Teaching, water and clinical laboratories measure how much light a liquid absorbs, often with little sample to spare. They need a disposable semi-micro cuvette: a clear, open-topped cell that is filled by pipette, stood in a spectrophotometer, read once and thrown away. It is a cheap consumable, bought by the tray, so cost matters more than anything except a true reading.

Samples are water or aqueous buffers. Solvents, autoclaving and sterile supply are not required. The user must see and feel which sides may be touched. Between readings the cells stand in racks.

The cell must fit the standard 10 mm cuvette holder. It must also take the laboratory's soft round plug, 10.7 mm across and 5 mm deep under its head, and a 1000 µL pipette tip up to 8.8 mm across.

The maker is a precision moulder of clear plastics. Its shop does not reliably fill walls under about 0.9 mm, except at a short lip. It can release no more than about 100 mm² of inside face per piece without draft.

| Target or limit | Value |
|---|---|
| Yearly volume | 5 million |
| Outside size (standard) | 12.5 x 12.5 x 45 mm at most |
| Holder wells | 12.5 to 13 mm square, up to 30 mm deep |
| Light path | 10 ± 0.1 mm at beam heights of 8.5 and 15 mm; also wanted at 20 mm |
| Beam | Up to 2.5 mm wide and high |
| Smallest sample that reads | 1 mL or less |
| Capacity with plug in | 2 mL or more |
| Wavelengths | 300 to 900 nm |
| Empty mass | 3.5 g at most |
| Handling | 3 N push into the holder, 5 N pinch near the top |
| Temperature | 10 to 50 °C |

**Design reasoning**

## What the reading demands

Absorbance is proportional to path length, so 0.1 mm of error in 10 mm is 1% of the reading. The path tolerance therefore rules the design. The mechanical loads are small: a 3 N push and a 5 N pinch.

The sample sets the chamber's section. In a chamber 10 mm square, 1 mL stands only 10 mm deep. Over a floor 1.5 mm up, its surface is at 11.5 mm, below the 15 mm beam. The chamber has to be narrower across the beam, while the mouth must still pass an 8.8 mm tip and hold a round plug. The cell is a slot below and a round neck above.

| Choice | Alternative | Why it loses |
|---|---|---|
| Slot 4.2 mm wide | 10 mm square chamber | 1 mL does not reach the 15 mm beam |
| Round neck over the slot | Slot up to the mouth | The 8.8 mm tip does not enter, and a round plug cannot seal |
| One piece | Windows bonded to a frame | Millions of joints that can leak, each one setting the path |
| Thin plates with open sides | Solid square outside | Filling the side channels adds about 2 x 3.0 x 9.9 x 21.5 mm, or 1.5 g, and breaks the mass limit |
| UV-grade acrylic | Polystyrene | Absorbs too strongly near 300 nm |
| UV-grade acrylic | Quartz | Far too dear to throw away |

## Windows that are parallel where it counts

The core that forms the inside leaves through the mouth, so it wants draft. With 0.5° on each window, the path would change by 2 x 6.5 x tan 0.5° = 0.11 mm between the two main beam heights. That uses more than half of the 0.2 mm band before any moulding variation.

Windows parallel from floor to shoulder would need about 2 x 20 x 3.3 = 132 mm² without draft, which is over the shop's limit. I make them parallel only from 8 to 15.5 mm above the foot, about 2 x 7.5 x 3.3 = 50 mm². The core's narrow corners above also run without draft, which brings the total to an estimated 90 mm².

Elsewhere the windows have 0.5° of draft. A 2.5 mm beam centred at 8.5 or 15 mm sees 9.99 to 10.01 mm. At 20 mm the path is 10 + 2 x 4.5 x tan 0.5° = 10.08 mm.

Each window is 12.35 / 2 − 5 = 1.18 mm thick at the beam.

## A core that can get out

The plug is 10.7 mm across, so its seat is 10.6 mm. In a 12.5 mm head that leaves (12.5 − 10.6) / 2 = 0.95 mm at the middle of each face (0.94 mm at the seat's lower end on the two ribbed sides), just above what the shop fills.

A square-cornered slot of 4.2 x 10 mm has its corners at √(5² + 2.1²) = 5.42 mm from the axis. The seat's radius is 5.3 mm, so that core would jam. Opening the seat to suit would leave only 0.83 mm of wall. I bevel the slot's corners by 0.5 mm instead. The bevels continue up the bore as four shallow flutes and end below the seat, so the plug meets a full circle.

The bevels leave a clear window 3.2 mm wide at the low beam, enough for a 2.5 mm beam. A slot only 3.2 mm wide would need no bevels, but its core blade would have about half the bending stiffness, and a blade that bends under the melt makes the side walls uneven.

## Shoulder and neck

The slot's sides stay straight up to 21.5 mm, just above the top of a beam at 20 mm. They then curve out into the bore. The inner radius is 15 mm and the outer 14 mm, which keeps the wall near 1 mm round the bend. The curve has no ledge to hold liquid.

The seat is 6.6 mm deep under a 0.6 mm lead-in that opens to 11.2 mm. It carries six rings, each 0.05 mm high, at 1.1 mm pitch. Each rises steeply on its lower side and slopes gently above, so a plug goes in more easily than it comes out. The squeeze at the ring tips is (10.7 − 10.5) / 2 = 0.1 mm per side.

The rings also keep the moulding on the core when the mould opens. Stripping them stretches the neck by 0.1 / 10.5 = 0.95%, which clear acrylic should stand; this is still to be tested.

## Fitting the holder and the hand

The window plates are wider than the slot, so their free edges form four flanges that locate in the well's corners. The body is 12.35 mm square up to 30 mm, which leaves 0.15 mm of play in the tightest well. Above that it widens, reaching 12.5 mm at 37.3 mm, because a 12.35 mm head would leave only 0.88 mm round the seat.

The flanges have 2.8 mm chamfers at the foot, which lead the cell into the well across the ribbed sides; the window faces run straight down to the foot and have no lead-in. The floor is 1 mm thick and raised 0.5 mm, so the cell stands on its edge and a slightly bowed floor cannot rock it.

Ten upright ribs on each open side, 0.2 mm proud, mark the sides to touch. They run right down to the foot, so the cavity can draw off them. They fade out at about 29 mm, so a 30 mm well hides them and fingers at the top feel only the barrelled neck. Whether that is enough needs a user trial; if not, the neck must get a mark of its own.

## Making five million

| Piece | Material | Process | What it asks of the shape |
|---|---|---|---|
| Cuvette | Virgin UV-transmitting acrylic, no absorber, clear | Injection moulding, eight cavities | Walls near 1 mm, little undrafted face inside, a flat rim at the parting line |

At 5,000,000 / 8 = 625,000 shots a year and 20 s a shot, the work takes about 3,500 hours on one press.

The mould parts at the rim. A polished core forms the inside, and its window faces are lapped along the draw. The cavity forms the foot, ribs and neck and draws toward the foot. Two polished slides form the outer faces of the windows, which therefore need no draft. The gate goes at a corner of the rim, so its scar is clear of the windows, the foot and the holder. A stripper plate pushes on the rim, which is (12.5 − 11.2) / 2 = 0.65 mm wide at its narrowest.

There are no bought parts and nothing is joined. The order is: mould, strip from the core, break off the gate, sort by cavity, sample for path, haze and leaks, and pack upright in trays.

## Check against the brief

| Target | Verdict |
|---|---|
| 5 million a year | Met on one press at the estimated 20 s cycle |
| 12.5 x 12.5 x 45 mm | Met only at nominal size: any upward spread misses. Head and height must be drawn smaller by the moulder's spread, though the seat wall can give up only about 0.04 mm a side; moulding spread and gate scar to be tested |
| Wells of 12.5 to 13 mm, 30 mm deep | Met: body 12.35 mm over that depth |
| Path at 8.5 and 15 mm | Met as designed, 10.00 mm; moulding spread to be tested |
| Path at 20 mm | To be tested: 10.08 mm at the beam's centre and 10.10 mm at its top edge leave almost nothing for spread, and at 50 °C the top edge passes the limit, so I do not promise it. To hold it, the draft above 15.5 mm must be reduced |
| 2.5 mm beam | Met: 3.2 mm clear at the low beam, wider above. With the cell 0.33 mm off centre in a 13 mm well, only about 0.02 mm is left at the beam's edge, so that case is to be tested |
| 1 mL sample | Met: the slot holds 20 x 42 mm² = 0.84 mL up to 21.5 mm, so 1 mL covers all three beams |
| 2 mL with plug | Met: 2.65 mL to the brim, less 0.44 mL of plug, is 2.2 mL |
| Plug | Fits; seal to be tested |
| 8.8 mm tip | Met: at least 10.2 mm clear from the mouth down to the shoulder |
| 300 to 900 nm | To be tested through both windows, 2.35 mm of acrylic |
| 3.5 g | Met: 2.5 cm³ x 1.19 = 3.0 g |
| 3 N push | Met: about 0.1 MPa on some 35 mm² of foot |
| 5 N pinch | Met: the seat wall as a ring 10 mm long sees 0.32 x 5 x 5.8 / (10 x 0.95² / 6) = 6 MPa, about a tenth of acrylic's strength |
| 10 to 50 °C | Met: acrylic softens near 100 °C, and from 20 to 50 °C the path grows by only 10 x 30 x 0.00007 = 0.02 mm |
| Low cost | Not costed: resin, press hours, mould and packing to be priced before release |

These weak spots remain:

- The foot is only 6.75 mm wide across the ribbed sides. With the centre of mass about 23 mm up, the cell tips at atan(3.4 / 23), or 8°. It needs a rack.
- Nothing masks the flanges, so a beam wider than the window passes light round the sample.
- The windows are the outermost faces and rub on the holder's spring. The rub comes before the reading, so this stays open: compare absorbance before and after one insertion, and recess the windows if it shifts.
- The neck's corners are over 2 mm thick and may sink. They lie above the beam but round the seat, so the seal test must cover them; if the plug leaks there, they must be thinned.
- Ethanol crazes acrylic, and acetone dissolves it.

design.py (build123d, millimetres) builds the pieces and their assembly, and ends with product, the parts list, where each made piece names the folder of its shop programs. Its other words: bodies: what moves as one, the first standing still; order: each copy with the way it comes from, and how far; yearly: how many are made in a year; spec: the ratings, loads, sizes and flows of such a product; fills: oil, gas, sand, potting or vacuum in a vessel, not drawn.

FILE: design.py
"""Semi-micro cuvette, 2.5 mL: one moulding in UV-grade acrylic. The beam runs along X."""
from math import radians, sqrt, tan

from build123d import *


RESIN = "virgin UV-transmitting PMMA, without absorber"

# Frame: two window plates under a square rim
HEIGHT = 45
WIDTH = 12.5  # standard cuvette (DIN 58963), at the head
BODY, BODY_TOP = 12.35, 30  # the parallel part that stands in the holder; it has play even in a well of 12.5
WALL, FLANGE = 1, 1.1
RIM, RIM_DRAFT = 1, 2
FOOT_CHAMFER = 2.8  # leads into the holder; the narrow foot tips at about 8 degrees, so it belongs in a rack
CORNER_R = 0.3
FLOOR_LIFT, FLOOR_DRAFT = 0.5, 10  # recess that keeps the floor off the bench

# Measuring slot
SAMPLE_ML = 2.5  # capacity, open; 2 mL leaves room for a plug
BEAM_LOW, BEAM_HIGH = 8.5, 15  # the two usual beam heights of standard holders
PATH = 10  # light path of the standard cuvette, between plane-parallel windows
PARALLEL_PAST = 0.5  # how far the windows stay parallel below the low beam and above the high one
DRAFT = 0.5  # also beyond that: at a height of 20 the path is 10.08
SLOT = 4.2  # width at the low beam
WINDOW = 3.2  # clear width there, between the bevels that let the core's corners pass the seat

# Ribbed sides, which curve out into the neck
SIDE_DRAFT = 0.7
SHOULDER_Z, SHOULDER_R, SHOULDER_ANGLE = 21.5, 14, 45
RIBS, RIB_PITCH, RIB_R, RIB_HEIGHT = 10, 1, 0.5, 0.2
RIB_BEND_R = 15.8  # wider than the shoulder, so that the ribs fade out under its arch

# Neck
NECK_R, FLUSH_Z = 7, 39.5  # the barrelled sides, and the height from which they are flush with the head
MOUTH, LEAD_IN = 11.2, 0.6
SEAT = 10.6  # round, for a soft plug of 10.7; narrower than the mouth so that the mid-faces fill
BORE_DRAFT = 0.8  # under the seat
RINGS, RING_PITCH = 6, 1.1
RING_HEIGHT, RING_BACK = 0.05, 0.3  # barbs that stretch the neck 1% as it is stripped off the core

SLOPE = tan(radians(DRAFT))
HALF = WIDTH / 2
FOOT_Y = BODY / 2 - FOOT_CHAMFER
FLOOR_Z = FLOOR_LIFT + WALL
SLOT_Y = SLOT / 2 - BEAM_LOW * SLOPE  # inside of a side wall, at the foot
SIDE_Y = SLOT_Y + WALL
SEAT_Z = HEIGHT - LEAD_IN - RINGS * RING_PITCH
HEAD_Z = SEAT_Z - WALL / 2  # the head is full width from here up
GRIP_Z = HEIGHT - 5


def plate_inside(z):
    """The point (x, z) on a flange's inner face."""
    return BODY / 2 - FLANGE - z * SLOPE, z


def side_line(y, draft, radius):
    """Rises from y at the foot and curves out into the shoulder."""
    with BuildLine() as line:
        rise = Line((y, 0), (y + SHOULDER_Z * tan(radians(draft)), SHOULDER_Z))
        JernArc(rise @ 1, rise % 1, radius, -SHOULDER_ANGLE)
    return line.wire()


def funnel(y, draft, radius):
    """The outline between two side lines, seen along the beam."""
    side = side_line(y, draft, radius)
    with BuildSketch() as outline:
        with BuildLine():
            add(side)
            Polyline(side @ 1, ((side @ 1).X, HEIGHT), (0, HEIGHT), (0, 0), side @ 0)
        make_face()
        mirror(about=Plane.YZ)
    return outline.sketch


def sample_room():
    """Slot, funnel, bore and mouth: 2.65 mL to the brim."""
    across_bevels = (PATH + WINDOW) / sqrt(2)
    r, x = SEAT / 2, PATH / 2
    low, high = BEAM_LOW - PARALLEL_PAST, BEAM_HIGH + PARALLEL_PAST
    ring_feet = [SEAT_Z + i * RING_PITCH for i in range(RINGS)]
    rings = [point for z in ring_feet for point in ((r, z), (r - RING_HEIGHT, z + RING_BACK))]
    with BuildPart() as room:
        # The slot's bevelled corners run on up the bore and fade out under the seat
        with BuildSketch():
            Rectangle(across_bevels, across_bevels, rotation=45)
            Rectangle(WIDTH, HALF, mode=Mode.INTERSECT)
        extrude(amount=HEIGHT)
        draft(room.faces().filter_by(Axis.Z, reverse=True), Plane.XY.offset(BEAM_LOW), -DRAFT)
        Cylinder(r, 2 * SEAT_Z, mode=Mode.INTERSECT)
        # Bore, ringed seat and lead-in
        with BuildSketch(Plane.XZ):
            Polygon((0, 0), (r - SEAT_Z * tan(radians(BORE_DRAFT)), 0), *rings, (r, HEIGHT - LEAD_IN),
                    (MOUTH / 2, HEIGHT), (0, HEIGHT), align=None)
        revolve(axis=Axis.Z)
        # Between the windows, whose flats run out under the seat
        with BuildSketch(Plane.XZ):
            Polygon((0, FLOOR_Z), (x - (low - FLOOR_Z) * SLOPE, FLOOR_Z), (x, low), (x, high),
                    (x + (HEAD_Z - high) * SLOPE, HEAD_Z), (HALF + WALL, HEIGHT), (0, HEIGHT), align=None)
            mirror(about=Plane.YZ)
        extrude(amount=WIDTH, both=True, mode=Mode.INTERSECT)
        # Between the sides
        with BuildSketch(Plane.YZ):
            add(funnel(SLOT_Y, DRAFT, SHOULDER_R + WALL))
        extrude(amount=WIDTH, both=True, mode=Mode.INTERSECT)
        fillet(room.edges().group_by(Axis.Z)[0], CORNER_R)
    return room.part


def rib():
    path = Plane.YZ * side_line(SIDE_Y + RIB_HEIGHT - RIB_R, SIDE_DRAFT, RIB_BEND_R)
    with BuildPart() as reed:
        with BuildSketch(Plane(path @ 0, x_dir=(0, -1, tan(radians(SIDE_DRAFT))), z_dir=path % 0)):
            Circle(RIB_R)
        sweep(path=path)
    return reed.part


def neck():
    """The barrelled outside of the neck."""
    foot_r = NECK_R - FLUSH_Z * SLOPE
    with BuildPart() as barrel:
        for side, mode in ((1, Mode.ADD), (-1, Mode.INTERSECT)):
            with Locations((0, side * (NECK_R - HALF), HEIGHT / 2)):
                Cone(foot_r, foot_r + HEIGHT * SLOPE, HEIGHT, mode=mode)
    return barrel.part


def outer_body():
    """The cuvette as a solid, before the core hollows it."""
    with BuildPart() as ribs:
        with PolarLocations(0, 2), GridLocations(RIB_PITCH, 0, RIBS, 1):
            add(rib())
        add(neck(), mode=Mode.INTERSECT)
    with BuildPart() as cuvette:
        # Sides and shoulders, which the neck cuts to arches
        with BuildSketch(Plane.YZ):
            add(funnel(SIDE_Y, SIDE_DRAFT, SHOULDER_R))
        extrude(amount=HALF - WALL / 2, both=True)
        add(neck(), mode=Mode.INTERSECT)
        # Window plates
        with BuildSketch(Plane.XZ):
            Polygon(plate_inside(HEIGHT), plate_inside(0), (WIDTH, 0), (WIDTH, HEIGHT), align=None)
            mirror(about=Plane.YZ)
        extrude(amount=WIDTH, both=True)
        # Rim
        with BuildSketch(Plane.YZ), Locations((0, HEIGHT - RIM / 2)):
            Trapezoid(WIDTH, RIM, 90 - RIM_DRAFT, rotation=180)
        extrude(amount=HALF, both=True)
        roots = cuvette.edges().filter_by_position(Axis.Z, WALL, HEIGHT - 2 * RIM)
        fillet(roots.filter_by_position(Axis.Y, -SEAT / 2, SEAT / 2), CORNER_R)
        add(ribs.part)
        # The square outline of body and head, and the chamfered foot
        for z, side in ((0, BODY), (BODY_TOP, BODY), (HEAD_Z, WIDTH), (HEIGHT, WIDTH)):
            with BuildSketch(Plane.XY.offset(z)):
                RectangleRounded(side, side, CORNER_R)
        loft(ruled=True, mode=Mode.INTERSECT)
        with BuildSketch(Plane.YZ):
            Polygon((FOOT_Y, 0), (HALF, 0), (HALF, HALF - FOOT_Y), align=None)
            mirror(about=Plane.YZ)
        extrude(amount=WIDTH, both=True, mode=Mode.SUBTRACT)
        # The recess under the floor
        with BuildSketch():
            RectangleRounded(PATH, 2 * SLOT_Y, 2 * CORNER_R)
        extrude(amount=FLOOR_LIFT, taper=FLOOR_DRAFT, mode=Mode.SUBTRACT)
        fillet(cuvette.edges(Select.LAST).group_by(Axis.Z)[-1], CORNER_R)
    return cuvette.part


def make_cuvette():
    with BuildPart() as cuvette:
        add(outer_body())
        add(sample_room(), mode=Mode.SUBTRACT)
    return cuvette.part


if __name__ == "__main__":
    cuvette = make_cuvette()
    assembly = Compound(children=[
        Location((0, 0, 0)) * cuvette,  # Cuvette-1
    ])

NECK_GRIP = {"grip": "Cuvette-1", "at": [0, -HALF, GRIP_Z]}  # above the ribs, clear of the windows

product = {
    "name": "Semi-micro UV cuvette, 2.5 mL",
    "yearly": 5000000,
    "pieces": {"Cuvette": {"folder": "cuvette", "material": "acrylic", "finish": "clear"}},
    "bodies": {"cell": ["Cuvette-1"]},
    "order": [{"put": ["Cuvette-1"]}],
    "fills": [{"in": "Cuvette-1", "of": "water", "litres": SAMPLE_ML / 1000}],  # in use; it is sold empty
    "spec": {
        "size": [WIDTH, WIDTH, HEIGHT],
        "grams": 3,  # empty
        "mates": [["Cuvette-1", "cuvette"]],
        "wetted": ["Cuvette-1"],
        "meets": ["water"],  # no solvents, ethanol or autoclave
        "range_c": [10, 50],
        "range_nm": [300, 900],
        "resin": RESIN,
        "acts": [
            {"act": "lift", **NECK_GRIP, "mate": "bench", "by": ["weight"],
             "curve": [[0, 0.03], [30, 0.03]], "source": "worked"},  # empty
            {"act": "fill by pipette", "mate": "tip 1000", "hold": "Cuvette-1", "at": [0, 0, HEIGHT], "by": [],
             "curve": [[0, 0], [18, 0]], "source": "worked"},  # the tip clears the bore
            # The instrument's leaf spring gives this friction; it is not drawn and its force is an estimate
            {"act": "put in holder", **NECK_GRIP, "mate": "cuvette holder", "by": ["friction of the holder"],
             "curve": [[0, 0], [3, 2], [5, 1.5], [30, 1.5], [30.1, 3]], "source": "usual for a sprung holder"},
            {"act": "take from holder", **NECK_GRIP, "mate": "cuvette holder", "by": ["friction of the holder"],
             "curve": [[0, 2], [1, 1.6], [27, 1.6], [30, 0.05]], "source": "usual for a sprung holder"},
            {"act": "pour out", **NECK_GRIP, "mate": "beaker 100 ml", "by": ["weight"],
             "curve": [[0, 0], [30, 0.45], [75, 0.7], [90, 0.55], [120, 0.4]], "source": "worked"},  # N mm, as it empties
        ],
    },
}
